We supply water and heating plants, whose operators are fitting electric actuators to the shut-off points on their DN50 lines.
We need a flanged gate valve with a resilient wedge for those actuators to work.

1. Volume: 3,000 a year.
2. Pipe: it bolts between EN 1092-2 PN16 DN50 flanges, 165 mm across, with four 19 mm holes on a 125 mm circle that straddle the centre lines. Face to face is 150 ± 2 mm (EN 558 series 14).
3. Service: water at 0 to 80 °C and 16 bar, flowing either way, with some sand and scale. The shell must pass a 24 bar test.
4. Shut: tight against 16 bar from either side.
5. Open: a 45 mm pipe scraper must pass.
6. Actuator: it is held by four M12 bolts on a 104 mm circle, at 45° to the pipe. It has a 70 mm locating recess and takes a 14 mm square that ends 40 mm above its mounting face. It runs at 24 rpm, turns clockwise to shut and cuts out at 22 Nm.
7. Travel: 40 seconds at most from open to shut. The valve must stay where it is when the power fails.
8. Height: no part of the valve may stand more than 280 mm above the pipe axis at any point of its travel. Pipe racks run overhead.
9. Mass: 11 kg at most, so that one fitter can hold it in line.
10. Upkeep: no greasing in service. The stem seals must be replaceable with the valve in the drained line.
11. Storage: it stands upright by itself on a shelf.
12. Maker: an iron foundry with a machine shop. It sets no more than one sand core in a casting, and it cannot roll threads.

## Design

**What 22 Nm has to do**

The actuator gives me 22 Nm, and everything inside the valve has to live on that. Water at 16 bar on the 50 mm bore pushes the wedge sideways with 3.1 kN (1.6 N/mm² x 1,963 mm²). The sealing line lies outside the bore, at about 58 mm, so I count on up to 4.3 kN.

The travel time fixes the thread. At 24 rpm, 40 seconds is 16 turns. The wedge must rise a little over 50 mm to clear the bore, and I give it 52. A lead of 3 mm would take 17.3 turns, or 43 seconds. A lead of 8 mm is quick, but with the frictions below it would leave only 4.8 kN for shutting, and I expect to need up to 5.2. Tr18 x 4 takes 13 turns. Its lead angle of 4.5° holds down to a friction of about 0.08, so no brake is needed. The thread is left-handed, so that clockwise drives the wedge down.

With friction of 0.2 in the thread and 0.15 at the thrust bearing, each kN of thrust costs about 3.5 Nm. Taking off an estimated 1.5 Nm for the seals, 22 Nm gives 5.9 kN for shutting. Fresh grease at 0.1 gives about 9 kN from the same torque, so I use 5.9 kN for tightness and 9 kN for strength.

**A stem that turns but does not climb**

A rising stem would be simple, but the drive end already stands 251.5 mm above the pipe axis. Another 52 mm makes 303.5 mm, and the racks allow 280. So the stem stays at its height and the wedge climbs it. That needs a nut in the wedge and a hollow below it for the stem. The hollow is 20 mm across and open at the bottom, so it drains.

Something must hold the stem against 9 kN both ways. A solid collar with enough bearing face would need 26 mm bar, and about half of that would be turned away along the stem. Instead I cut three grooves in an 18 mm stem of 420 stainless steel and close a split brass ring round them. Its three lands give 258 mm², which is 35 MPa at 9 kN. The ring stands still in a greased pocket in the bonnet's neck, between two brass bushes. The lower bush also stops the nut at full lift, brass on brass.

The O-rings sit in the bushes. One on the stem and one round the lower bush keep water out of the pocket. Two more on the stem and one round the upper bush back them up, and a wiper keeps dirt out from above.

**A wedge that seals on plain iron**

Sand rules out a floor with a slot for the gate, because the slot fills. The chamber's floor runs on almost flush from the bore, with a radius of 25.1 against 25 mm, and the wedge seals on it with two rubber ribs. On each side a raised lip meets a seat that slopes by 7°. Parallel faces would rub for the whole 52 mm. On the slope, 0.75 mm of squeeze is gone after about 6 mm of lift if the wedge hangs in the middle.

The wedge is ductile iron covered in EPDM, with about 4 to 6 mm under the lips. The brass nut lies on the iron floor of a T-slot, so closing thrust passes from metal to metal and not through rubber.

The wedge also needs guiding under side load. Rubber sliding on the coated body could have a friction near 1, and 4.3 kN of drag would eat most of my 5.9. Polyamide at about 0.2 costs 0.9 kN. So each side carries a PA6 shoe, 40 mm long, in a channel cast in the body. About 0.7 mm of play a side allows for the casting's scatter and the plastic's swelling.

**One core to a casting**

At 3,000 a year, sand casting in ductile iron suits the body, bonnet and wedge core. The body parts through the pipe and stem axes, round one T-shaped core for bore and chamber. Its walls round the water are about 5.5 mm or more. Taken as a flat strip clamped across the 70 mm chamber, the wall sees 1.6 x 70² / (2 x 5.5²) = 130 MPa at 16 bar and 194 MPa at 24 bar, below the iron's yield of roughly 320.

I would like the actuator's plate cast onto the bonnet. But the bonnet's hollow needs one core and the windows under the plate need another. So the plate is a separate bracket with a slab core of its own. Two screws hold it to the neck, and taking it off opens the seals without disturbing the bonnet.

In iron the bracket would weigh about 2.1 kg and bring the valve to 12.2, over the 11 allowed. So it is a bought-in casting of heat-treated A356 aluminium, which weighs 0.8 kg (300 cm³ x 2.7 g/cm³). The stem's 9 kN bends its foot between the two screws, 59 mm apart. That is 133 Nm on a section of at least 28 x 29 mm beside the bush, or 34 MPa, against a yield of roughly 165.

The bonnet closes hard, iron to iron through the coat, on a land 1 mm high, with the gasket in a groove. Pressure lifts it with 9.6 kN and the stem with up to 9. Four M10 screws at 25 Nm hold about 50 kN.

Flanges, joint faces and bush seats are machined, and the three outer castings get 0.25 mm of epoxy, which I allow for in the fits. The stem, ring and bushes are turned from bar, and the stem's thread is cut on the lathe. The nut is hot forged, then turned and threaded. The shoes are injection moulded. The bracket's casting, the O-rings, the wiper and the M10 socket screws are bought.

**Putting it together**

The nut slides into the core, the shoes go on its ears, and the rubber is moulded round them all. The lower bush drops into the neck with its O-rings. The greased stem follows with the ring halves closed round it, and the wedge is threaded on from below. This unit goes into the body over the gasket, and four screws hold it. The bracket, with its wiper, bush and O-rings, slides over the stem and takes two screws. After the pressure tests, silicone is poured over the bonnet screws' heads.

**Check against the brief**

- Volume: the processes suit 3,000 a year. Met.
- Pipe: the flanges are 165 mm across and drilled 19 mm on 125 mm, and the length is 150.5 mm over the coat. Met.
- Service: to be tested, at 24 bar and with sandy water. EPDM and epoxy are chosen for water at 80 °C.
- Tight at 16 bar both ways: to be tested. I estimate 14 to 20 Nm to shut. Quite dry rubber might ask for 23, and the actuator would then cut out at 22 before the valve is tight. So this stays open: before release the squeeze on lips and ribs must come down, or the rubber needs a slippery coating, and the torque must be worked out again.
- Scraper: the coated bore is 49.5 mm. With the actuator set a quarter turn short of the stop, the wedge still hangs 0.5 mm clear of it. Met.
- Actuator: the ring is 69.7 mm over its coat, with 14 mm holes on 104 and a 14 mm square that ends 40 mm above the face. Clockwise shuts. Met.
- Travel: 32.5 seconds, and the thread locks itself. Met.
- Height: 251.5 mm throughout. Met.
- Mass: missed. I set out to reach 7.8 kg, and the valve comes to about 10.9, even with the aluminium bracket. The standard flanges take 4.4 kg of it (two of about 311 cm³). The epoxy and the castings' scatter can use up that last 0.1, so before release the bonnet's thick neck and dome must lose about 40 cm³ of iron, or 0.3 kg, which makes about 10.6, and a finished valve must be weighed at 11 kg or less. How thin they can be round the thrust pocket and the bracket's screws, under 16 bar and the stem's 9 kN, has to be worked out. The model still has them at full thickness.
- Upkeep: the upper seals come out with the bracket. With the valve shut, the stem then unscrews upward and frees the lower ones. Met for the seals. Running for years without fresh grease is to be tested.
- Storage: each flange has a flat foot about 67 mm wide. Met.
- Maker: one core in each casting and no rolled thread. Met.

Two more weak spots are mine. The shoes' lower ends will be pressed hard, at an estimated 60 MPa, and wet PA6 at 80 °C yields well below that. They need a larger bearing face there or a stronger plastic, which isn't in the model yet. And the valve relies on the actuator's cut-out: a stall near 100 Nm would bring the iron hooks over the nut to about their yield. On shutting with fresh grease, it would push the stem up with about 43 kN (9 x 98.5 / 20.5) and bring the bracket's aluminium foot to about 163 MPa, which is its yield too. I still have to ask the buyer what torque the actuator can reach if its cut-out fails. If it comes near that, hooks and foot must be thickened.

design.py (build123d, millimetres) builds the pieces and their assembly, and ends with product, the parts list, where each made piece names the folder of its shop programs. Its other words: bodies: what moves as one, the first standing still; joins: how the copies of a body hold; joints: a tree, each at 0 in the pose drawn; holds_by: the pair that keeps a setting, or hand, or load; stops: copies that meet at the end of a range; couples: gears, screws, belts and cables; order: each copy with the way it comes from, and how far; show: about six seconds of the product at work; in_place: wound, tied or threaded where it sits; yearly: how many are made in a year; spec: the ratings, loads, sizes and flows of such a product; turn: leaves its place by turning; lead: screwed in along its way.

FILE: design.py
"""Flanged resilient wedge gate valve, DN50 PN16, with a non-rising stem and an OST actuator flange."""
from functools import cache
from math import cos, hypot, radians, tan

from build123d import *


DRAFT, FORGE_DRAFT, MOULD_DRAFT = 1.2, 3, 0.5
EDGE, ROOT, SEAM = 2, 3, 1.2  # radii of cast edges, inside corners and the edges at a joint
BREAK, DEBURR = 0.5, 0.3  # chamfer of machined edges; the bracket's opening is only deburred, which is not drawn
COAT = 0.25  # epoxy on the castings, not drawn; only threads and the walls of bush seat and thrust pocket are masked
TAPER = tan(radians(DRAFT))
BASE, TOP = [(Align.CENTER, Align.CENTER, end) for end in (Align.MIN, Align.MAX)]

# Pipe ends: EN 1092-2 PN16 DN50 flanges, EN 558 series 14 length
LENGTH, BORE, PIPE_D = 150, 50, 62
FLANGE_D, FLANGE_T = 165, 19
BOLT_CIRCLE, BOLT_HOLE = 125, 19
RAISED_D, RAISED_H, RAISED_BEVEL = 102, 3, 1.5
FACE_GROOVES, FACE_GROOVE_DEEP, FACE_GROOVE_ANGLE = (65, 76, 87), 0.6, 120
FOOT_W, FOOT_T, FOOT_H = 72, 5, 16
AXIS, BOLT_GRIP = FLANGE_D / 2, FLANGE_T - RAISED_H

# Body, heights from the pipe axis
RIM_Z, LIP_T, LIP_R, LIP_EDGE = 91, 7, 12, 1.8
BAND_Z, BAND_R, TAB_W, TAB_H = 59.5, 8, 42, 4.5
CHEST_X, CHEST_Y, CHEST_Z = 20.5, 48, 14
CHEST_BOW, CHEST_SLOPE, RIDGE_H, RIDGE_W = 4.5, 4.5, 0.7, 3
BELLY_R, BELLY_Y, GUIDE_RIB = 32, 41, 22
SEAT_X, SEAT_SLOPE, SEAT_EDGE = 15.5, 7, 2
FLOOR_R, FLOOR_SLOPE = BORE / 2 + 0.1, 30
CHEST_WALL, CHAMBER_Y, GUIDE_Y, GUIDE_W, GUIDE_EDGE = 5.5, 35, 42.5, 11, 1

# ISO 4762 M10 screws and their holes
SCREW_D, SCREW_PITCH, SCREW_CLEAR, COUNTERBORE = 10, 1.5, 11, 19
HEAD_D, HEAD_H, HEAD_KEY = 16, 10, 8
BONNET_SCREW, BRACKET_SCREW = 25, 50
RIM_TAP, NECK_TAP, TAP_RUN = 20.5, 23, 3  # the tap goes three pitches past the screw
SCREW_X, SCREW_Y, GLAND_SCREW_Y = 27, 49.5, 29.5
SCREWS = [(x, y) for x in (-SCREW_X, SCREW_X) for y in (-SCREW_Y, SCREW_Y)]
GLAND_SCREWS = [(0, -GLAND_SCREW_Y), (0, GLAND_SCREW_Y)]

# Bonnet joint: a land under the bonnet is bolted hard on the rim, with the gasket in its groove
JOINT_BOW, JOINT_GAP, LAND_R = 4.5, 1, 10.5
BEAD_X, BEAD_Y, BEAD_R = 31, 48, 23
BEAD_W, BEAD_H, BEAD_GROOVE_W, BEAD_GROOVE_H = 3.5, 3.2, 5.5, 2.5
EYE_D, EYE_BORE, EYE_SEAT = 15, 10.4, 17  # the gasket's eyes round the screws

# Bonnet, heights from the underside of its plate
PLATE_T, PLATE_R, PLATE_EDGE = 7.5, 12.3, 2.5
BOSS_R, BOSS_H, BOSS_EDGE = 12.5, 23, 1.5
DOME_X, DOME_Y, DOME_H = 25.5, 45, 45.5
DOME_BOW, DOME_ARCH, DOME_ROUND = 5, 26, 12
NECK_D, NECK_H = 54, 54.5
LOBE_W, LOBE_Y, LOBE_R = 26, 45.5, 9
ROOM_X, ROOM_Y, ROOM_R, ROOF = 21.5, 38, 10, 20
NECK_BORE, POCKET_D, LEAD_IN, SCREW_SEAT = 27, 32, 1, 8.5

# Bracket, heights from its foot. Its top is an OST type A actuator face: 4 x M12 on 104, locating ring 70 x 3, less its coat and play
TOP_W, TOP_R, TOP_Z, TOP_T = 100, 13, 51.5, 13.5
TOP_CIRCLE, TOP_HOLE = 104, 14
RING_PLAY = 0.3  # over the coat, in the actuator's recess
RING_D, RING_H, RING_EDGE = 70 - 2 * COAT - RING_PLAY, 3, 1
OPENING, NOTCH_W = 49, 21
DECK_Z, DECK_T, DECK_R = 17.5, 15, 4
SCALLOP_AT, SCALLOP_R, BLEND_R = 25.5, 12, 12
PILLAR_X, PILLAR_Y, PILLAR_D = 39, 53, 21.4
STUB_W, STUB_Z = 19, 6
RECESS_D, RECESS_H, STEM_CLEAR, GLAND_SEAT = 30, 3.5, 20, 32
PILLARS = [(PILLAR_X, 0), (-PILLAR_X, 0), (0, PILLAR_Y), (0, -PILLAR_Y)]
DECK_TOP, TOP_FACE = DECK_Z + DECK_T, TOP_Z + TOP_T

# Stem: 14 drive square; ISO 2904 Tr18 x 4 left-hand thread, so that clockwise shuts
STEM_BORE, STEM_D, STEM_CHAMFER, CENTRE_D = 18, 17.9, 1, 4
SQUARE, SQUARE_TURN, PROUD = 14, -38, 40
SQUARE_L, RAMP_L, RAMP_H = 48, 1.5, 0.6  # the square ends in a ramp that leads the seals on
LEAD, FLANK, THREAD_TIP, STROKE = 4, 15, 1.45, 52
THREAD_D, STEM_ROOT, THREAD_L, RELIEF_D, RELIEF_L = 17.8, 13.5, 78, 13.2, 5
THREAD_CHAMFER = (THREAD_D - RELIEF_D) / 2  # at both ends, to below the root, so that the ridge runs out blunt

# Thrust bearing: the stem turns, greased, on the three lands of a split brass ring that stands still
COLLAR_D, COLLAR_BORE, COLLAR_RECESS, COLLAR_SLIT = POCKET_D - 0.2, 14, 18.2, 3
LANDS, LAND_T, LAND_PLAY, END_PLAY = (0, 5.5, 11), 3, 0.1, 0.25
COLLAR_NECK, COLLAR_H = COLLAR_BORE - 0.1, LANDS[-1] + LAND_T

# Bushes and stem seals; all O-rings sit in the bushes and stand still
BUSH_D, BUSH_H, SPIGOT_H, WIPER_H = 26, 22, 7.5, 4
PRESS, SPIGOT_D = 0.05, POCKET_D - 0.05
NECK_BUSH_D, NECK_HEAD = NECK_BORE - 2 * COAT - 0.3, 6
CORD, CORD_GROOVE = 2.5, 3.3  # O-ring cord, and its groove's width
STEM_RING, NECK_RING, GLAND_RING = 17.5, 22.5, 27.5  # O-ring bores
BORE_ROOT, NECK_ROOT, GLAND_ROOT = 22.2, 22.7, 28  # their grooves squeeze them 14%, 24% on the coat, and 20%
BUSH_SEALS, LOW_SEAL, OUTER_SEAL = (6, 15), 3, -4  # their heights from each bush's shoulder
POCKET_H = SPIGOT_H + END_PLAY + COLLAR_H + NECK_HEAD

# Wedge and nut, heights from the pipe axis when shut
SQUEEZE, FLOOR_SQUEEZE = 0.75 - COAT, 0.9 - COAT  # drawn against bare iron, so less the coat
SEAT_RUBBER, SKIN, LINING, WEDGE_EDGE = 4, 2, 1.5, 1
SEAL_BORE, SEAL_W, SEAL_H, SEAL_FLANK = 55, 3.5, 1.5, 20  # the raised lip that seals on each seat
WEDGE_Y, CORE_Y, FACE_TOP, HEAD_X, WEDGE_TOP = 33.5, 30, 20, 16, 56
EAR_Y, EAR_W, EAR_Z, EAR_H = 39, 5, 17, 33
SHOE_Y, SHOE_W, SHOE_H, SHOE_DEEP, SHOE_END = 41.5, 9.2, 40, 10, 2  # 0.7 a side in the cast and coated channel
HOLLOW_D, HOLLOW_WALL = 20, 4
HUMP_R = HOLLOW_D / 2 + HOLLOW_WALL + 2 * LINING
RIB_GAP, RIB_BORE, RIB_H = 14, 25, 1.5  # between the two ribs that seal on the floor
NUT_X, NUT_Y, NUT_Z, NUT_T, NUT_D, NUT_H = 28, 37, 34, 10, 24, 24
NUT_BORE, NUT_ROOT, NUT_MOUTH = 14, 18.5, 19
SLOT_W, SLOT_MOUTH = NUT_Y + 2 * LINING, NUT_D + 2 * LINING
SLOT_H = NUT_T + 0.3  # the primed nut slides in by hand

# Heights above the floor
BONNET_AT = AXIS + RIM_Z + JOINT_GAP
BRACKET_AT = BONNET_AT + NECK_H
NECK_BUSH_AT = BRACKET_AT - POCKET_H
NECK_BUSH_L = NECK_BUSH_AT - (AXIS + NUT_Z + NUT_H + STROKE)
COLLAR_AT = NECK_BUSH_AT + NECK_HEAD
STEM_AT = AXIS + NUT_Z - 1
STEM_L = BRACKET_AT + TOP_FACE + PROUD - STEM_AT
NUT_PHASE = (STEM_AT - AXIS - NUT_Z + LEAD / 2 + LEAD * SQUARE_TURN / 360) % LEAD


def slope(angle):
    return tan(radians(angle))


def level(part, z):
    return part.edges().filter_by(lambda e: abs(e.bounding_box().min.Z - z) + abs(e.bounding_box().max.Z - z) < 0.01)


def creases(part, where=lambda at: True):
    """The edges at which two faces meet at an angle, picked by their middles."""
    normals = {}
    for face in part.faces():
        for edge in face.edges():
            normals.setdefault(edge, []).append(face.normal_at(edge @ 0.5))
    return [edge for edge, n in normals.items() if len(n) == 2 and n[0].dot(n[1]) < 0.99 and where(edge @ 0.5)]


def bowed(x, y, bow, margin=0):
    """A plan with flat ends and bowed sides, grown by a margin."""
    with BuildSketch() as plan:
        with BuildLine():
            for s in (1, -1):
                ThreePointArc((s * x, -y), (s * (x + bow), 0), (s * x, y))
                Line((-x, s * y), (x, s * y))
        make_face()
        if margin:
            offset(amount=margin)
    return plan.sketch


def joint_plan(margin):
    return bowed(SCREW_X, SCREW_Y, JOINT_BOW, margin)


def trough(radius, y, top):
    """A section across the pipe: a round floor, sloping flanks and upright sides."""
    touch = Vector(0, -radius).rotate(Axis.Z, FLOOR_SLOPE)
    knee = y * slope(FLOOR_SLOPE) - radius / cos(radians(FLOOR_SLOPE))
    with BuildSketch() as section:
        with BuildLine():
            Polyline(touch, (y, knee), (y, top), (-y, top), (-y, knee), (-touch.X, touch.Y))
            ThreePointArc((-touch.X, touch.Y), (0, -radius), touch)
        make_face()
    return section.sketch


def symmetric(*points):
    """A polygon from the points of its right half."""
    with BuildSketch() as shape:
        Polygon(*points, *[(-x, y) for x, y in reversed(points)], align=None)
    return shape.sketch


def seat(z):
    return SEAT_X + z * slope(SEAT_SLOPE)


def chest_side(z):
    return CHEST_X + (z - CHEST_Z) * slope(CHEST_SLOPE)


def chest_block(top, wall=0):
    """The chest's bowed sides, which open upward, or the room a wall inside them."""
    with BuildPart() as block:
        for z in (-PIPE_D, top):
            with BuildSketch(Plane.XY.offset(z)):
                add(bowed(chest_side(z) - wall, CHEST_Y, CHEST_BOW))
        loft()
    return block.part


def neck_plan():
    with BuildSketch() as plan:
        RectangleRounded(LOBE_W, 2 * LOBE_Y, LOBE_R)
        Circle(NECK_D / 2)
        fillet(plan.vertices().filter_by(lambda v: abs(v.X) > 1 and abs(v.Y) < NECK_D / 2 and abs(v.Y) > 1), 2 * ROOT)
    return plan.sketch


def bead_plan(width):
    with BuildSketch() as plan:
        RectangleRounded(2 * BEAD_X + width, 2 * BEAD_Y + width, BEAD_R + width / 2)
        RectangleRounded(2 * BEAD_X - width, 2 * BEAD_Y - width, BEAD_R - width / 2, mode=Mode.SUBTRACT)
    return plan.sketch


def tapped_hole(depth):
    """An M10 blind hole downward from z = 0, with its drilled run and point."""
    core, floor = (SCREW_D - SCREW_PITCH) / 2, -depth - TAP_RUN
    return turned((0, 0), (SCREW_D / 2, 0), (SCREW_D / 2, -depth), (core, -depth), (core, floor), (0, floor - core * slope(20)))


def bolt_hole(d, depth):
    """A through hole downward from z = 0, with both mouths chamfered."""
    r = d / 2
    return turned((0, 0), (r + BREAK, 0), (r, -BREAK), (r, BREAK - depth), (r + 2 * BREAK, -BREAK - depth), (0, -BREAK - depth))


def turned(*points):
    """A solid about z from points (radius, height)."""
    with BuildPart() as solid:
        with BuildSketch(Plane.XZ):
            Polygon(*points, align=None)
        revolve(axis=Axis.Z)
    return solid.part


def notch(r, root, z, height):
    """A groove's corners in a turned profile, from z on."""
    return [(r, z), (root, z), (root, z + height), (r, z + height)]


def ring_groove(r, root, z):
    return notch(r, root, z - CORD_GROOVE / 2, CORD_GROOVE)


def thread_turn(root, mouth):
    """One left-hand turn of the trapezoidal groove, between two radii."""
    wide = THREAD_TIP / 2 + abs(mouth - root) * slope(FLANK)
    with BuildPart() as groove:
        with BuildLine() as path:
            Helix(LEAD, LEAD, root, lefthand=True)
        with BuildSketch(Plane.XZ):
            Polygon((root, -THREAD_TIP / 2), (mouth, -wide), (mouth, wide), (root, THREAD_TIP / 2), align=None)
        sweep(path=path.line, is_frenet=True)
    return groove.part


@cache
def pipe_end():
    """One flange with its foot and its length of pipe; the back is drafted from the parting at y = 0."""
    back, face = LENGTH / 2 - FLANGE_T - 1, LENGTH / 2 - RAISED_H
    with BuildPart() as end:
        with BuildSketch(Plane.YZ.offset(back)):
            Circle(FLANGE_D / 2)
        extrude(amount=face - back)
        fillet(end.edges().sort_by(Axis.X)[-1], EDGE)
        with BuildSketch(Plane.YZ.offset(back)) as foot:
            add(symmetric((FOOT_W / 2, -AXIS), (FOOT_W / 2 + 2, FOOT_H - AXIS)))
            fillet(foot.vertices().group_by(Axis.Y)[0], ROOT)
        extrude(amount=FOOT_T + 1)
        with BuildSketch():
            Polygon((back, 0), (back + FLANGE_D * TAPER, FLANGE_D), (0, 0), (back + FLANGE_D * TAPER, -FLANGE_D), align=None)
        extrude(amount=FLANGE_D, both=True, mode=Mode.SUBTRACT)
        fillet([e for f in end.faces().filter_by(lambda f: f.normal_at().X < -0.99) for e in f.edges() if abs(e.center().Y) > 1], EDGE)
        with BuildSketch(Plane.YZ):
            Circle(PIPE_D / 2)
        extrude(amount=face)
        fillet(end.edges(Select.NEW), ROOT + 1)
    return end.part


@cache
def chest():
    """The wedge chamber from outside: chest, narrower belly and the ribs that house the guides."""
    with BuildPart() as part:
        add(chest_block(RIM_Z - LIP_T))
        with BuildSketch(Plane.YZ):
            add(trough(BELLY_R, BELLY_Y, CHEST_Z))
            add(symmetric((BELLY_Y, CHEST_Z - 1), (CHEST_Y, CHEST_Z), (CHEST_Y, RIM_Z)))
        extrude(amount=LENGTH, both=True, mode=Mode.INTERSECT)
        with BuildSketch(Plane.YZ):
            add(trough(BELLY_R, CHEST_Y, CHEST_Z + EDGE))
        extrude(amount=GUIDE_RIB / 2, both=True)
        fillet(creases(part.part, lambda at: at.Z < BAND_Z), EDGE)
    return part.part


@cache
def rim():
    """The band that takes the bonnet screws, and its lip."""
    with BuildPart() as part:
        with BuildSketch():
            add(joint_plan(BAND_R))
        extrude(amount=RIM_Z)
        with BuildSketch(Plane.XZ):
            add(symmetric((TAB_W / 2 - TAB_H, BAND_Z - TAB_H), (TAB_W / 2, BAND_Z), (AXIS, BAND_Z), (AXIS, LENGTH)))
        extrude(amount=AXIS, both=True, taper=DRAFT, mode=Mode.INTERSECT)
        fillet(creases(part.part, lambda at: at.Z < BAND_Z + EDGE), EDGE)
        with BuildSketch(Plane.XY.offset(RIM_Z)):
            add(joint_plan(LIP_R))
        extrude(amount=-LIP_T)
        fillet(creases(part.part, lambda at: at.Z > RIM_Z - LIP_T - 1), LIP_EDGE)
    return part.part


@cache
def body_outside():
    with BuildPart() as body:
        add([chest(), rim()])
        fillet(creases(body.part, lambda at: CHEST_Z + ROOT < at.Z < BAND_Z + ROOT), EDGE)
        add([pipe_end(), pipe_end().mirror(Plane.YZ)])
        fillet(creases(body.part, lambda at: abs(hypot(at.Y, at.Z) - PIPE_D / 2) < 0.1), ROOT)
        # the parting seam, a low ridge up chest and band
        band, step = SCREW_X + JOINT_BOW + BAND_R + RIDGE_H, BAND_Z + EDGE + 1
        with BuildSketch(Plane.XZ):
            add(symmetric(*[(chest_side(z) + CHEST_BOW + RIDGE_H, z) for z in (BORE / 2, step)], (band, step), (band, RIM_Z - LIP_T / 2)))
        extrude(amount=RIDGE_W / 2, both=True, taper=35)
    return body.part


@cache
def waterway(bore_end=LENGTH / 2, top=RIM_Z):
    """Bore, wedge chamber with its two sloping, round-edged seats, and guide channels; the floor has no pocket."""
    with BuildPart() as room:
        with BuildSketch(Plane.XZ):
            add(symmetric((seat(-BORE), -BORE), (seat(top), top)))
        extrude(amount=GUIDE_Y, both=True)
        add(chest_block(top, CHEST_WALL), mode=Mode.INTERSECT)
        Cylinder(BORE / 2, 2 * bore_end, rotation=(0, -90, 0))
        fillet(room.edges(Select.NEW), SEAT_EDGE)
        with BuildSketch(Plane.YZ):
            add(trough(FLOOR_R, CHAMBER_Y, top))
        extrude(amount=LENGTH, both=True, mode=Mode.INTERSECT)
        fillet(creases(room.part, lambda at: abs(at.Y) > CHAMBER_Y - 1 and abs(at.X) > 1 and at.Z < top - 1), EDGE)
        with BuildPart() as guides:
            with BuildSketch(Plane.YZ):
                add(trough(FLOOR_R, GUIDE_Y, top))
            extrude(amount=GUIDE_W / 2, both=True)
            fillet(guides.edges().filter_by(Axis.Z), EDGE)
        fillet(creases(room.part, lambda at: abs(at.Y) > CHAMBER_Y - 1 and abs(at.X) < GUIDE_W and 0 < at.Z < top - 1), GUIDE_EDGE)
    return room.part


def raised_face():
    """The gasket face with its three grooves and the chamfer of the bore's mouth, about z."""
    face, half = LENGTH / 2, FACE_GROOVE_DEEP * slope(FACE_GROOVE_ANGLE / 2)
    grooves = [p for d in reversed(FACE_GROOVES) for p in ((d / 2 + half, face), (d / 2, face - FACE_GROOVE_DEEP), (d / 2 - half, face))]
    return turned((0, face - RAISED_H), (RAISED_D / 2, face - RAISED_H), (RAISED_D / 2 - RAISED_BEVEL, face), *grooves,
                  (BORE / 2 + BREAK, face), (BORE / 2 - BREAK, face - 2 * BREAK), (0, face - 2 * BREAK))


def make_body():
    with BuildPart() as body:
        add(body_outside())
        for side in (Plane.YZ, -Plane.YZ):
            add(side * raised_face())
            with Locations(side.offset(LENGTH / 2 - RAISED_H)), PolarLocations(BOLT_CIRCLE / 2, 4, 45):
                add(bolt_hole(BOLT_HOLE, BOLT_GRIP), mode=Mode.SUBTRACT)
        add(waterway(), mode=Mode.SUBTRACT)
        with Locations(*[(x, y, RIM_Z) for x, y in SCREWS]):
            add(tapped_hole(RIM_TAP), mode=Mode.SUBTRACT)
    return body.part


@cache
def dome():
    """The bonnet's dome with the lobed neck that rises through it."""
    with BuildPart() as part:
        with BuildSketch():
            add(bowed(DOME_X, DOME_Y + 1, DOME_BOW))
        extrude(amount=NECK_H, taper=2 * DRAFT)
        with BuildSketch(Plane.YZ) as arch:
            Trapezoid(2 * DOME_Y, DOME_H, 90 - 2 * DRAFT, align=BASE[1:])
            fillet(arch.vertices().group_by(Axis.Y)[-1], DOME_ARCH)
        extrude(amount=AXIS, both=True, mode=Mode.INTERSECT)
        fillet(creases(part.part, lambda at: at.Z > 1), DOME_ROUND)
        with BuildSketch(Plane.XY.offset(NECK_H)):
            add(neck_plan())
        extrude(amount=-NECK_H, taper=-DRAFT)
        fillet(creases(part.part, lambda at: 1 < at.Z < NECK_H - 1), ROOT)
        fillet(level(part.part, NECK_H), SEAM)
    return part.part


@cache
def bonnet_outside():
    with BuildPart() as bonnet:
        with BuildSketch():
            add(joint_plan(PLATE_R))
        extrude(amount=PLATE_T, taper=DRAFT)
        fillet(level(bonnet.part, PLATE_T), PLATE_EDGE)
        add(dome())
        fillet(creases(bonnet.part, lambda at: at.Z > 1), ROOT)
        with BuildPart(mode=Mode.PRIVATE) as boss:
            Cone(BOSS_R, BOSS_R - BOSS_H * TAPER, BOSS_H, align=BASE)
            fillet(level(boss.part, BOSS_H), BOSS_EDGE)
        with Locations(*SCREWS):
            add(boss.part)
        fillet(creases(bonnet.part, lambda at: at.Z > 1), BOSS_EDGE)
        fillet(level(bonnet.part, 0), SEAM)
    return bonnet.part


@cache
def bonnet_room(below=0):
    """The hollow that the wedge rises into."""
    with BuildPart() as room:
        with BuildSketch(Plane.XY.offset(ROOF)):
            RectangleRounded(2 * ROOM_X - 2, 2 * ROOM_Y - 2, ROOM_R)
        extrude(amount=-ROOF - below, taper=-2 * DRAFT)
        fillet(level(room.part, ROOF), ROOT + 1)
    return room.part


def make_bonnet():
    pocket, lead = NECK_H - POCKET_H, LEAD_IN * slope(30)
    with BuildPart() as bonnet:
        add(bonnet_outside())
        with BuildSketch():
            add(joint_plan(LAND_R))
        extrude(amount=-JOINT_GAP)
        add(bonnet_room(JOINT_GAP), mode=Mode.SUBTRACT)
        with BuildSketch(Plane.XY.offset(-JOINT_GAP)):
            add(bead_plan(BEAD_GROOVE_W))
            with Locations(*SCREWS):
                Circle(EYE_SEAT / 2)
        extrude(amount=BEAD_GROOVE_H, mode=Mode.SUBTRACT)
        # the neck bush's wetted bore, which is coated, and the grease-packed thrust pocket, each with a lead-in for its O-ring
        add(turned((0, 0), (NECK_BORE / 2, 0), (NECK_BORE / 2, pocket - LEAD_IN), (NECK_BORE / 2 + lead, pocket), (POCKET_D / 2, pocket),
                   (POCKET_D / 2, NECK_H - LEAD_IN), (POCKET_D / 2 + lead, NECK_H), (0, NECK_H)), mode=Mode.SUBTRACT)
        with Locations(*[(x, y, NECK_H) for x, y in SCREWS]):
            CounterBoreHole(SCREW_CLEAR / 2, COUNTERBORE / 2, NECK_H - SCREW_SEAT)
        with Locations(*[(x, y, NECK_H) for x, y in GLAND_SCREWS]):
            add(tapped_hole(NECK_TAP), mode=Mode.SUBTRACT)
    return bonnet.part


def plate_plan():
    """The bracket's square, with a lobe over the pillar on each end."""
    with BuildSketch() as plan:
        RectangleRounded(TOP_W, TOP_W, TOP_R)
        with Locations((0, PILLAR_Y), (0, -PILLAR_Y)):
            Circle(TOP_W / 2 - PILLAR_X)
        fillet(plan.vertices().filter_by(lambda v: 1 < abs(v.X) < PILLAR_D and abs(abs(v.Y) - TOP_W / 2) < 0.01), BLEND_R)
    return plan.sketch


def corner_scallops():
    """Room for the actuator's bolts, out of the deck's corners."""
    with BuildSketch() as cuts:
        with GridLocations(2 * SCALLOP_AT + TOP_W, 2 * SCALLOP_AT + TOP_W, 2, 2):
            RectangleRounded(TOP_W, TOP_W, SCALLOP_R)
    return cuts.sketch


def rounded_slab(plan, z, height, edge=EDGE):
    """A plate drafted away from z, with all its edges rounded."""
    with BuildPart() as slab:
        with BuildSketch(Plane.XY.offset(z)):
            add(plan)
        extrude(amount=height, taper=DRAFT)
        fillet(creases(slab.part), edge)
    return slab.part


@cache
def bracket_frame():
    """Gland foot, scalloped deck, four pillars and top plate; the parting lies between the plates."""
    with BuildSketch() as deck:
        add(plate_plan())
        add(corner_scallops(), mode=Mode.SUBTRACT)
        fillet(deck.vertices().filter_by(lambda v: abs(v.X) + abs(v.Y) > TOP_W / 2 + SCALLOP_AT - 0.01), DECK_R)
    with BuildPart() as frame:
        add(rounded_slab(offset(neck_plan(), DECK_TOP * TAPER, mode=Mode.PRIVATE), DECK_TOP - EDGE, EDGE - DECK_TOP, SEAM))
        for reach, turn in ((PILLAR_X, 0), (PILLAR_Y, 90)):
            add(rounded_slab(stub_plan(reach, turn), DECK_TOP - EDGE, STUB_Z + EDGE - DECK_TOP))
        add(rounded_slab(deck.sketch, DECK_TOP, -DECK_T))
        add(rounded_slab(plate_plan(), TOP_Z, TOP_T))
        with BuildSketch(Plane.XY.offset(DECK_TOP - EDGE)), Locations(*PILLARS):
            Circle(PILLAR_D / 2)
        extrude(amount=TOP_Z - DECK_TOP + 2 * EDGE)
        fillet(creases(frame.part), BOSS_EDGE)
    return frame.part


def stub_plan(reach, turn):
    with BuildSketch() as plan:
        SlotCenterToCenter(2 * reach, STUB_W, rotation=turn)
    return plan.sketch


def make_bracket():
    with BuildPart() as bracket:
        add(bracket_frame())
        with Locations((0, 0, TOP_FACE)):
            Cylinder(RING_D / 2, RING_H, align=BASE)
        fillet(level(bracket.part, TOP_FACE + RING_H), RING_EDGE)
        add(opening(), mode=Mode.SUBTRACT)
        # seat of bush and wiper, the lip over them, and the recess in the deck
        lip = BUSH_H + WIPER_H
        add(turned((0, 0), (BUSH_D / 2 + BREAK, 0), (BUSH_D / 2, BREAK), (BUSH_D / 2, lip), (STEM_CLEAR / 2, lip), (STEM_CLEAR / 2, DECK_TOP - RECESS_H),
                   (RECESS_D / 2, DECK_TOP - RECESS_H), (RECESS_D / 2, DECK_TOP - BREAK), (RECESS_D / 2 + BREAK, DECK_TOP), (0, DECK_TOP)), mode=Mode.SUBTRACT)
        with Locations(*[(x, y, TOP_Z) for x, y in GLAND_SCREWS]):
            CounterBoreHole(SCREW_CLEAR / 2, COUNTERBORE / 2, TOP_Z - GLAND_SEAT)
        with Locations((0, 0, TOP_FACE)), PolarLocations(TOP_CIRCLE / 2, 4, 45):
            add(bolt_hole(TOP_HOLE, TOP_T), mode=Mode.SUBTRACT)
    return bracket.part


def opening(height=TOP_T + RING_H):
    """The coupling's opening, notched to pass the two gland screws."""
    with BuildPart() as hole:
        with BuildSketch(Plane.XY.offset(TOP_Z)) as plan:
            Circle(OPENING / 2)
            SlotCenterToCenter(2 * GLAND_SCREW_Y, NOTCH_W, rotation=90)
            fillet(plan.vertices().filter_by(lambda v: 1 < abs(v.Y) < OPENING / 2), EDGE)
        extrude(amount=height, taper=-DRAFT)
    return hole.part


def make_stem():
    # the thread is cut on the lathe instead of rolled
    r, crest, relief, centre = STEM_D / 2, THREAD_D / 2, RELIEF_D / 2, CENTRE_D / 2
    land, shoulder = THREAD_L + RELIEF_L, STEM_L - SQUARE_L
    grooves = [p for z in LANDS for p in notch(r, COLLAR_NECK / 2, COLLAR_AT - STEM_AT + z, LAND_T + LAND_PLAY)]
    with BuildPart() as stem:
        add(turned((0, centre / slope(30)), (centre, 0), (relief, 0), (crest, THREAD_CHAMFER), (crest, THREAD_L - THREAD_CHAMFER),
                   (relief, THREAD_L), (relief, land), (r - BREAK, land), (r, land + BREAK), *grooves,
                   (r, shoulder - RAMP_L), (r - RAMP_H, shoulder), (r, shoulder + RAMP_L),
                   (r, STEM_L - STEM_CHAMFER), (r - STEM_CHAMFER, STEM_L), (centre, STEM_L), (0, STEM_L - centre / slope(30))))
        with BuildSketch(Plane.XY.offset(STEM_L)):
            Circle(STEM_D)
            Rectangle(SQUARE, SQUARE, mode=Mode.SUBTRACT)
        extrude(amount=-SQUARE_L, mode=Mode.SUBTRACT)
        one_turn = thread_turn(STEM_ROOT / 2, r + 0.2)
        for z in range(-LEAD, THREAD_L + LEAD // 2, LEAD):
            add(Pos(0, 0, z) * one_turn, mode=Mode.SUBTRACT)
    return stem.part


def nut_blank():
    """The T-shaped nut before it is bored; its foot keeps the forging's draft."""
    with BuildPart() as nut:
        with BuildSketch(Plane.XY.offset(NUT_T)):
            RectangleRounded(NUT_X, NUT_Y, ROOT)
        extrude(amount=-NUT_T, taper=FORGE_DRAFT)
        Cylinder(NUT_D / 2, NUT_H, align=BASE)
    return nut.part


def make_nut():
    with BuildPart() as nut:
        add(nut_blank())
        with Locations(Plane.XY.offset(NUT_H), -Plane.XY):
            CounterSinkHole(NUT_BORE / 2, NUT_MOUTH / 2, counter_sink_angle=120)
        one_turn = thread_turn(NUT_ROOT / 2, NUT_BORE / 2 - 0.2)
        for z in range(-2 * LEAD, NUT_H + LEAD, LEAD):
            add(Pos(0, 0, z + NUT_PHASE) * one_turn, mode=Mode.SUBTRACT)
    return nut.part


def wedge_outline(floor, side, top, draft):
    """The wedge as seen along the pipe, drafted both ways from its middle."""
    with BuildPart() as outline:
        with BuildSketch(Plane.YZ) as section:
            add(trough(floor, side, top))
            fillet(section.vertices().filter_by(lambda v: abs(v.X) > BORE / 2), ROOT + 1)
        extrude(amount=BORE / 2, both=True, taper=draft)
    return outline.part


def wedge_block(outline, sunk, skin, hump):
    """The wedge's faces, sunk under the lips' crests, and the hump round the stem's hollow."""
    with BuildPart() as block:
        with BuildSketch(Plane.XZ):
            add(symmetric(*[(seat(z) + SQUEEZE - sunk, z) for z in (-BORE, FACE_TOP)], (HEAD_X - skin, WEDGE_TOP - skin)))
        extrude(amount=BORE, both=True)
        add(outline, mode=Mode.INTERSECT)
        fillet(creases(block.part, lambda at: abs(at.X) > 1 and abs(at.Z - FACE_TOP) > 0.1), WEDGE_EDGE)
        with Locations((0, 0, NUT_Z + SKIN - skin)):
            Cylinder(hump, NUT_Z + BORE, align=TOP, rotation=(0, 0, 90))
        add(outline, mode=Mode.INTERSECT)
    return block.part


@cache
def core_outside():
    outline = wedge_outline(FLOOR_R + FLOOR_SQUEEZE - SEAT_RUBBER, CORE_Y, WEDGE_TOP - SKIN, DRAFT)
    with BuildPart() as core:
        add(wedge_block(outline, SEAT_RUBBER, SKIN, HUMP_R - LINING))
        fillet(creases(core.part, lambda at: abs(at.X) > HUMP_R - HOLLOW_WALL and at.Z < -HUMP_R), WEDGE_EDGE)
    return core.part


def make_wedge_core():
    """Its ears carry the guide shoes; the nut lies on its T-slot's floor, so the closing thrust passes from metal to metal."""
    with BuildPart() as core:
        add(core_outside())
        with Locations((0, 0, EAR_Z)):
            Box(EAR_W, 2 * EAR_Y, EAR_H)
        Hole(HOLLOW_D / 2 + LINING)
        with Locations((0, 0, NUT_Z)):
            Box(BORE, SLOT_W, SLOT_H, align=BASE, mode=Mode.SUBTRACT)
            Box(BORE, SLOT_MOUTH, NUT_H, align=BASE, mode=Mode.SUBTRACT)
    return core.part


def make_shoe():
    """A cap on each ear, which slides in the body's channel; the rubber locks its foot."""
    foot = SHOE_Y - SHOE_DEEP
    with BuildPart() as shoe:
        with BuildSketch(Plane.XZ.offset(foot)):
            RectangleRounded(SHOE_W, SHOE_H, EDGE)
        extrude(amount=SHOE_DEEP, taper=MOULD_DRAFT)
        fillet(shoe.faces().sort_by(Axis.Y)[0].edges(), WEDGE_EDGE)
        with BuildSketch(Plane.XZ):
            Rectangle(EAR_W, SHOE_H - 2 * SHOE_END)
        extrude(amount=EAR_Y, mode=Mode.SUBTRACT)
    return shoe.part


def floor_relief():
    """Leaves two narrow ribs that seal on the floor; the stem's hollow drains between them."""
    with BuildPart() as relief:
        Box(RIB_GAP, 2 * SHOE_Y, BORE, align=TOP)
        Cylinder(RIB_BORE / 2, BORE, align=TOP, rotation=(0, 0, 90))
        with BuildSketch(Plane.YZ):
            add(trough(FLOOR_R + FLOOR_SQUEEZE - RIB_H, BORE, BORE))
        extrude(amount=BORE, both=True, mode=Mode.SUBTRACT)
    return relief.part


@cache
def wedge_outside():
    """The rubber's outer form, drawn free: shut, its lips are squeezed on the seats and its ribs on the floor."""
    outline = wedge_outline(FLOOR_R + FLOOR_SQUEEZE, WEDGE_Y, WEDGE_TOP, MOULD_DRAFT)
    with BuildPart() as lip:
        with BuildSketch(Plane.XZ) as section:
            with Locations(((SEAL_BORE + SEAL_W) / 2, 0)):
                Trapezoid(SEAL_W + 2 * SEAT_RUBBER * slope(SEAL_FLANK), SEAT_RUBBER, 90 - SEAL_FLANK, align=TOP[1:])
            fillet(section.vertices().group_by(Axis.Y)[-1], WEDGE_EDGE)
        revolve(axis=Axis.Z)
    with BuildPart() as wedge:
        with PolarLocations(SEAT_X + SQUEEZE, 2):
            add(lip.part, rotation=(0, 90 + SEAT_SLOPE, 0))
        add(wedge_block(outline, SEAL_H, 0, HUMP_R))
        add(outline, mode=Mode.INTERSECT)
        add(floor_relief(), mode=Mode.SUBTRACT)
        with Locations((0, 0, EAR_Z)):  # it runs into the shoes, over the ears' ends
            Box(EAR_W, 2 * EAR_Y, SHOE_H - SHOE_END)
    return wedge.part


def wedge_insert():
    """Core, nut and shoes as they go into the rubber mould, which holds them by nut and shoes alone."""
    with BuildPart() as insert:
        add([make_wedge_core(), Pos(0, 0, NUT_Z) * nut_blank()])
        with BuildSketch(Plane.XY.offset(NUT_Z + NUT_T)):  # the play under the hooks takes only flash, and counts as shut
            RectangleRounded(NUT_X, NUT_Y, ROOT)
            Rectangle(BORE, SLOT_MOUTH, mode=Mode.SUBTRACT)
        extrude(amount=SLOT_H - NUT_T)
        with Locations((0, 0, EAR_Z)), PolarLocations(0, 2):
            add(make_shoe())
    return insert.part


def make_wedge_rubber():
    """It covers all the iron, and lines the stem's hollow, which is open at the bottom."""
    with BuildPart() as rubber:
        add(wedge_outside())
        add(wedge_insert(), mode=Mode.SUBTRACT)
        with Locations((0, 0, NUT_Z)):
            Cylinder(HOLLOW_D / 2, NUT_Z + BORE, align=TOP, mode=Mode.SUBTRACT)
    return rubber.part


def make_gasket():
    """Drawn free: the closed joint squeezes the bead and its four eyes by a fifth."""
    with BuildPart() as eye:
        Cylinder(EYE_D / 2, BEAD_H, align=BASE)
        Hole(EYE_BORE / 2)
        fillet(level(eye.part, BEAD_H), BREAK)
    with BuildPart() as gasket:
        with BuildSketch():
            add(bead_plan(BEAD_W))
        extrude(amount=BEAD_H)
        fillet(level(gasket.part, BEAD_H), BEAD_W / 2 - 0.25)
        with Locations(*SCREWS):
            add(eye.part)
    return gasket.part


def make_collar_half():
    with BuildPart() as half:
        Cylinder(COLLAR_D / 2, COLLAR_H, align=BASE)
        chamfer(half.edges().filter_by(GeomType.CIRCLE), BREAK)
        Hole(COLLAR_BORE / 2)
        with Locations(*[(0, 0, z) for z in LANDS[1:]]):
            Cylinder(COLLAR_RECESS / 2, LANDS[1] - LAND_T, align=TOP, mode=Mode.SUBTRACT)
        split(bisect_by=Plane.YZ.offset(COLLAR_SLIT / 2))
    return half.part


def make_neck_bush():
    """Its head lies in the pocket under the thrust ring; its lower end stops the nut when the valve is open."""
    bore, shank, head, end = STEM_BORE / 2, NECK_BUSH_D / 2, SPIGOT_D / 2, -NECK_BUSH_L
    return turned((bore, end), (shank - BREAK, end), (shank, end + BREAK), *ring_groove(shank, NECK_ROOT / 2, OUTER_SEAL),
                  (shank, 0), (head - BREAK, 0), (head, BREAK), (head, NECK_HEAD - BREAK), (head - BREAK, NECK_HEAD),
                  (bore + BREAK, NECK_HEAD), (bore, NECK_HEAD - BREAK), *reversed(ring_groove(bore, BORE_ROOT / 2, LOW_SEAL)))


def make_bush():
    """Pressed into the bracket; its spigot, under z = 0, centres the bracket in the neck."""
    bore, shank, spigot = STEM_BORE / 2, (BUSH_D + PRESS) / 2, SPIGOT_D / 2
    grooves = [p for z in BUSH_SEALS for p in ring_groove(bore, BORE_ROOT / 2, z)]
    return turned((bore + BREAK, -SPIGOT_H), (spigot - BREAK, -SPIGOT_H), (spigot, BREAK - SPIGOT_H), *ring_groove(spigot, GLAND_ROOT / 2, OUTER_SEAL),
                  (spigot, 0), (shank, 0), (shank, BUSH_H - BREAK), (shank - BREAK, BUSH_H), (bore, BUSH_H), *reversed(grooves), (bore, BREAK - SPIGOT_H))


def make_wiper():
    """A catalogue wiper ring 18 x 26 x 4; its lip hugs the stem."""
    lip, heel = STEM_D / 2 - 0.2, STEM_BORE / 2 + 0.5
    return turned((heel, 0), (BUSH_D / 2, 0), (BUSH_D / 2, WIPER_H), (heel + 1.5, WIPER_H), (heel + 1, WIPER_H - 1.5), (heel, WIPER_H), (lip, WIPER_H - 0.5), (heel, WIPER_H / 3))


def make_o_ring(bore):
    with BuildPart() as ring:
        Torus((bore + CORD) / 2, CORD / 2)
    return ring.part


def make_screw(length):
    with BuildPart() as screw:
        Cylinder(HEAD_D / 2, HEAD_H, align=BASE)
        chamfer(level(screw.part, HEAD_H), 0.9)
        Cylinder(SCREW_D / 2, length, align=TOP)
        chamfer(level(screw.part, -length), 0.6)
        with BuildSketch(Plane.XY.offset(HEAD_H)):
            RegularPolygon(HEAD_KEY / 2, 6, major_radius=False)
        extrude(amount=-5.5, mode=Mode.SUBTRACT)
    return screw.part


def make_screw_seal():
    with BuildPart() as seal:
        Cylinder(COUNTERBORE / 2, BOSS_H - SCREW_SEAT, align=BASE)
        add(make_screw(BONNET_SCREW), mode=Mode.SUBTRACT)
    return seal.part


if __name__ == "__main__":
    half, shoe, stem_ring, seal = make_collar_half(), make_shoe(), make_o_ring(STEM_RING), make_screw_seal()
    short_screw, long_screw = make_screw(BONNET_SCREW), make_screw(BRACKET_SCREW)
    assembly = Compound(children=[
        Location((0, 0, AXIS)) * make_body(),  # Body-1
        Location((0, 0, AXIS + RIM_Z)) * make_gasket(),  # Gasket-1
        Location((0, 0, BONNET_AT)) * make_bonnet(),  # Bonnet-1
        Location((0, 0, BRACKET_AT)) * make_bracket(),  # Bracket-1
        Location((0, 0, STEM_AT), SQUARE_TURN) * make_stem(),  # Stem-1
        Location((0, 0, AXIS + NUT_Z)) * make_nut(),  # Stem nut-1
        Location((0, 0, AXIS)) * make_wedge_core(),  # Wedge core-1
        Location((0, 0, AXIS)) * make_wedge_rubber(),  # Wedge rubber-1
        *[Location((0, 0, AXIS + EAR_Z), turn) * shoe for turn in (0, 180)],  # Guide shoe
        *[Location((0, 0, COLLAR_AT), turn) * half for turn in (0, 180)],  # Thrust ring half
        Location((0, 0, NECK_BUSH_AT)) * make_neck_bush(),  # Neck bush-1
        Location((0, 0, BRACKET_AT)) * make_bush(),  # Stem bush-1
        Location((0, 0, BRACKET_AT + BUSH_H)) * make_wiper(),  # Wiper-1
        *[Location((0, 0, z)) * stem_ring for z in (*[BRACKET_AT + z for z in BUSH_SEALS], NECK_BUSH_AT + LOW_SEAL)],  # Stem O-ring
        Location((0, 0, NECK_BUSH_AT + OUTER_SEAL)) * make_o_ring(NECK_RING),  # Neck O-ring-1
        Location((0, 0, BRACKET_AT + OUTER_SEAL)) * make_o_ring(GLAND_RING),  # Gland O-ring-1
        *[Location((x, y, BONNET_AT + SCREW_SEAT)) * short_screw for x, y in SCREWS],  # Bonnet screw
        *[Location((x, y, BONNET_AT + SCREW_SEAT)) * seal for x, y in SCREWS],  # Screw seal
        *[Location((x, y, BRACKET_AT + GLAND_SEAT)) * long_screw for x, y in GLAND_SCREWS],  # Bracket screw
    ])

BLUE, UP, OPEN = "#2450b0 paint", [0, 0, 1], STROKE / LEAD * 360


def copies(name, count):
    return [f"{name}-{n + 1}" for n in range(count)]


product = {
    "name": "Flanged resilient wedge gate valve DN50 PN16",
    "yearly": 3000,
    "pieces": {
        "Body": {"folder": "body", "material": "ductile iron", "finish": BLUE},
        "Bonnet": {"folder": "bonnet", "material": "ductile iron", "finish": BLUE},
        "Bracket": {"folder": "bracket", "material": "aluminium A356", "finish": BLUE},
        "Stem": {"folder": "stem", "material": "stainless steel 420", "finish": "stainless steel"},
        "Stem nut": {"folder": "stem_nut", "material": "brass CW617N", "finish": "brass"},
        "Wedge core": {"folder": "wedge_core", "material": "ductile iron", "finish": "grey paint"},
        "Wedge rubber": {"folder": "wedge_rubber", "material": "rubber EPDM", "finish": "black rubber"},
        "Guide shoe": {"folder": "guide_shoe", "material": "PA6", "finish": "white plastic"},
        "Gasket": {"folder": "gasket", "material": "rubber EPDM", "finish": "black rubber"},
        "Thrust ring half": {"folder": "thrust_ring_half", "material": "brass C360", "finish": "brass"},
        "Neck bush": {"folder": "neck_bush", "material": "brass C360", "finish": "brass"},
        "Stem bush": {"folder": "stem_bush", "material": "brass C360", "finish": "brass"},
        "Screw seal": {"folder": "screw_seal", "material": "silicone", "finish": "#98917c plastic"},
        "Wiper": {"bought": "wiper ring 18 x 26 x 4", "material": "rubber NBR", "finish": "black rubber", "grams": 1},
        "Stem O-ring": {"bought": f"ORING {STEM_RING}x{CORD}", "material": "rubber EPDM"},
        "Neck O-ring": {"bought": f"ORING {NECK_RING}x{CORD}", "material": "rubber EPDM"},
        "Gland O-ring": {"bought": f"ORING {GLAND_RING}x{CORD}", "material": "rubber EPDM"},
        "Bonnet screw": {"bought": f"ISO4762 M10x{BONNET_SCREW}", "finish": "zinc steel"},
        "Bracket screw": {"bought": f"ISO4762 M10x{BRACKET_SCREW}", "material": "stainless steel 304", "finish": "stainless steel"},
    },
    "bodies": {
        "housing": ["Body-1"],
        "stem": ["Stem-1"],
        "wedge": ["Wedge core-1", "Wedge rubber-1", "Stem nut-1", *copies("Guide shoe", 2)],
    },
    "joins": [
        *[["Wedge rubber-1", copy, "overmould"] for copy in ("Wedge core-1", "Stem nut-1", *copies("Guide shoe", 2))],
        ["Stem bush-1", "Bracket-1", "press"],
        *[[seal, "Bonnet-1", "glue"] for seal in copies("Screw seal", 4)],  # poured, it sticks to the counterbore by itself
    ],
    "joints": [
        {"name": "turn", "type": "hinge", "on": "housing", "moves": "stem", "at": [0, 0, BRACKET_AT], "axis": UP, "range": [0, OPEN],
         "holds_by": ["Stem nut-1", "Stem-1"]},  # the thread locks itself
        {"name": "lift", "type": "slide", "on": "housing", "moves": "wedge", "at": [0, 0, AXIS], "axis": UP, "range": [0, STROKE]},
    ],
    "couples": [{"follows": "lift", "drive": "turn", "ratio": LEAD / 360, "left": True, "between": ["Stem nut-1", "Stem-1"]}],
    "stops": [
        {"joint": "lift", "at": 0, "between": ["Wedge rubber-1", "Body-1"]},
        {"joint": "lift", "at": STROKE, "between": ["Stem nut-1", "Neck bush-1"]},
    ],
    "order": [
        {"put": ["Body-1"]},
        {"put": ["Gasket-1"], "from": UP, "travel": 20},
        {"group": "gland", "steps": [
            {"put": ["Bracket-1"]},
            {"put": ["Wiper-1"], "from": [0, 0, -1], "travel": 35},
            {"group": "bush", "steps": [
                {"put": ["Stem bush-1"]},
                {"put": copies("Stem O-ring", 2), "from": UP, "travel": 25},
                {"put": ["Gland O-ring-1"], "from": [0, 0, -1], "travel": 10}]},
            {"put": ["@bush"], "from": [0, 0, -1], "travel": 30}]},
        {"group": "spindle", "steps": [
            {"put": ["Stem-1"]},  # thread, grooves and seals get waterproof silicone grease
            {"put": ["Thrust ring half-1"], "from": [1, 0, 0], "travel": 20},
            {"put": ["Thrust ring half-2"], "from": [-1, 0, 0], "travel": 20}]},
        {"group": "wedge", "steps": [
            {"put": ["Wedge core-1"]},
            {"put": ["Stem nut-1"], "from": [1, 0, 0], "travel": 40},
            {"put": ["Guide shoe-1"], "from": [0, -1, 0], "travel": 12},
            {"put": ["Guide shoe-2"], "from": [0, 1, 0], "travel": 12},
            {"put": ["Wedge rubber-1"], "in_place": "poured"}]},  # injected and vulcanised round them
        {"group": "head", "steps": [
            {"put": ["Bonnet-1"]},
            {"group": "neck", "steps": [
                {"put": ["Neck bush-1"]},
                {"put": ["Stem O-ring-3"], "from": UP, "travel": 10},
                {"put": ["Neck O-ring-1"], "from": [0, 0, -1], "travel": 10}]},
            {"put": ["@neck"], "from": UP, "travel": 40},
            {"put": ["@spindle"], "from": UP, "travel": 120},
            {"put": ["@wedge"], "from": [0, 0, -1], "travel": 30, "lead": -LEAD, "at": [0, 0, AXIS]}]},
        {"put": ["@head"], "from": UP, "travel": 130},
        {"put": copies("Bonnet screw", 4), "from": UP, "travel": 42},
        {"put": ["@gland"], "from": UP, "travel": 120},
        {"put": copies("Bracket screw", 2), "from": UP, "travel": 100},
        *[{"put": [seal], "in_place": "poured"} for seal in copies("Screw seal", 4)],
    ],
    "show": [{"move": {"turn": OPEN}, "seconds": 3, "steady": True}, {"move": {"turn": 0}, "seconds": 3, "steady": True}],
    "spec": {
        "size": [LENGTH, FLANGE_D, STEM_AT + STEM_L], "grams": 10900,
        "mates": [["Body-1", "PN16 flange 50", [LENGTH / 2, 0, AXIS], [1, 0, 0]], ["Body-1", "PN16 flange 50", [-LENGTH / 2, 0, AXIS], [-1, 0, 0]], ["Bracket-1", f"PCD {TOP_CIRCLE}"]],
        "work": [{"drive": "turn", "by": "motor", "out": "lift", "travel": 50, "newtons": 5000, "rated": 22000}],
        "loads": [{"in": "Body-1", "bar": 16}, {"in": "Bonnet-1", "bar": 16}, {"joint": "turn", "newton_metres": 22}],
        "flows": [{"of": "water", "bar": 16, "in": [-LENGTH / 2 + 3, 0, AXIS], "out": [LENGTH / 2 - 3, 0, AXIS], "open": {"turn": OPEN}, "shut": {"turn": 0}, "bore": BORE}],
    },
}
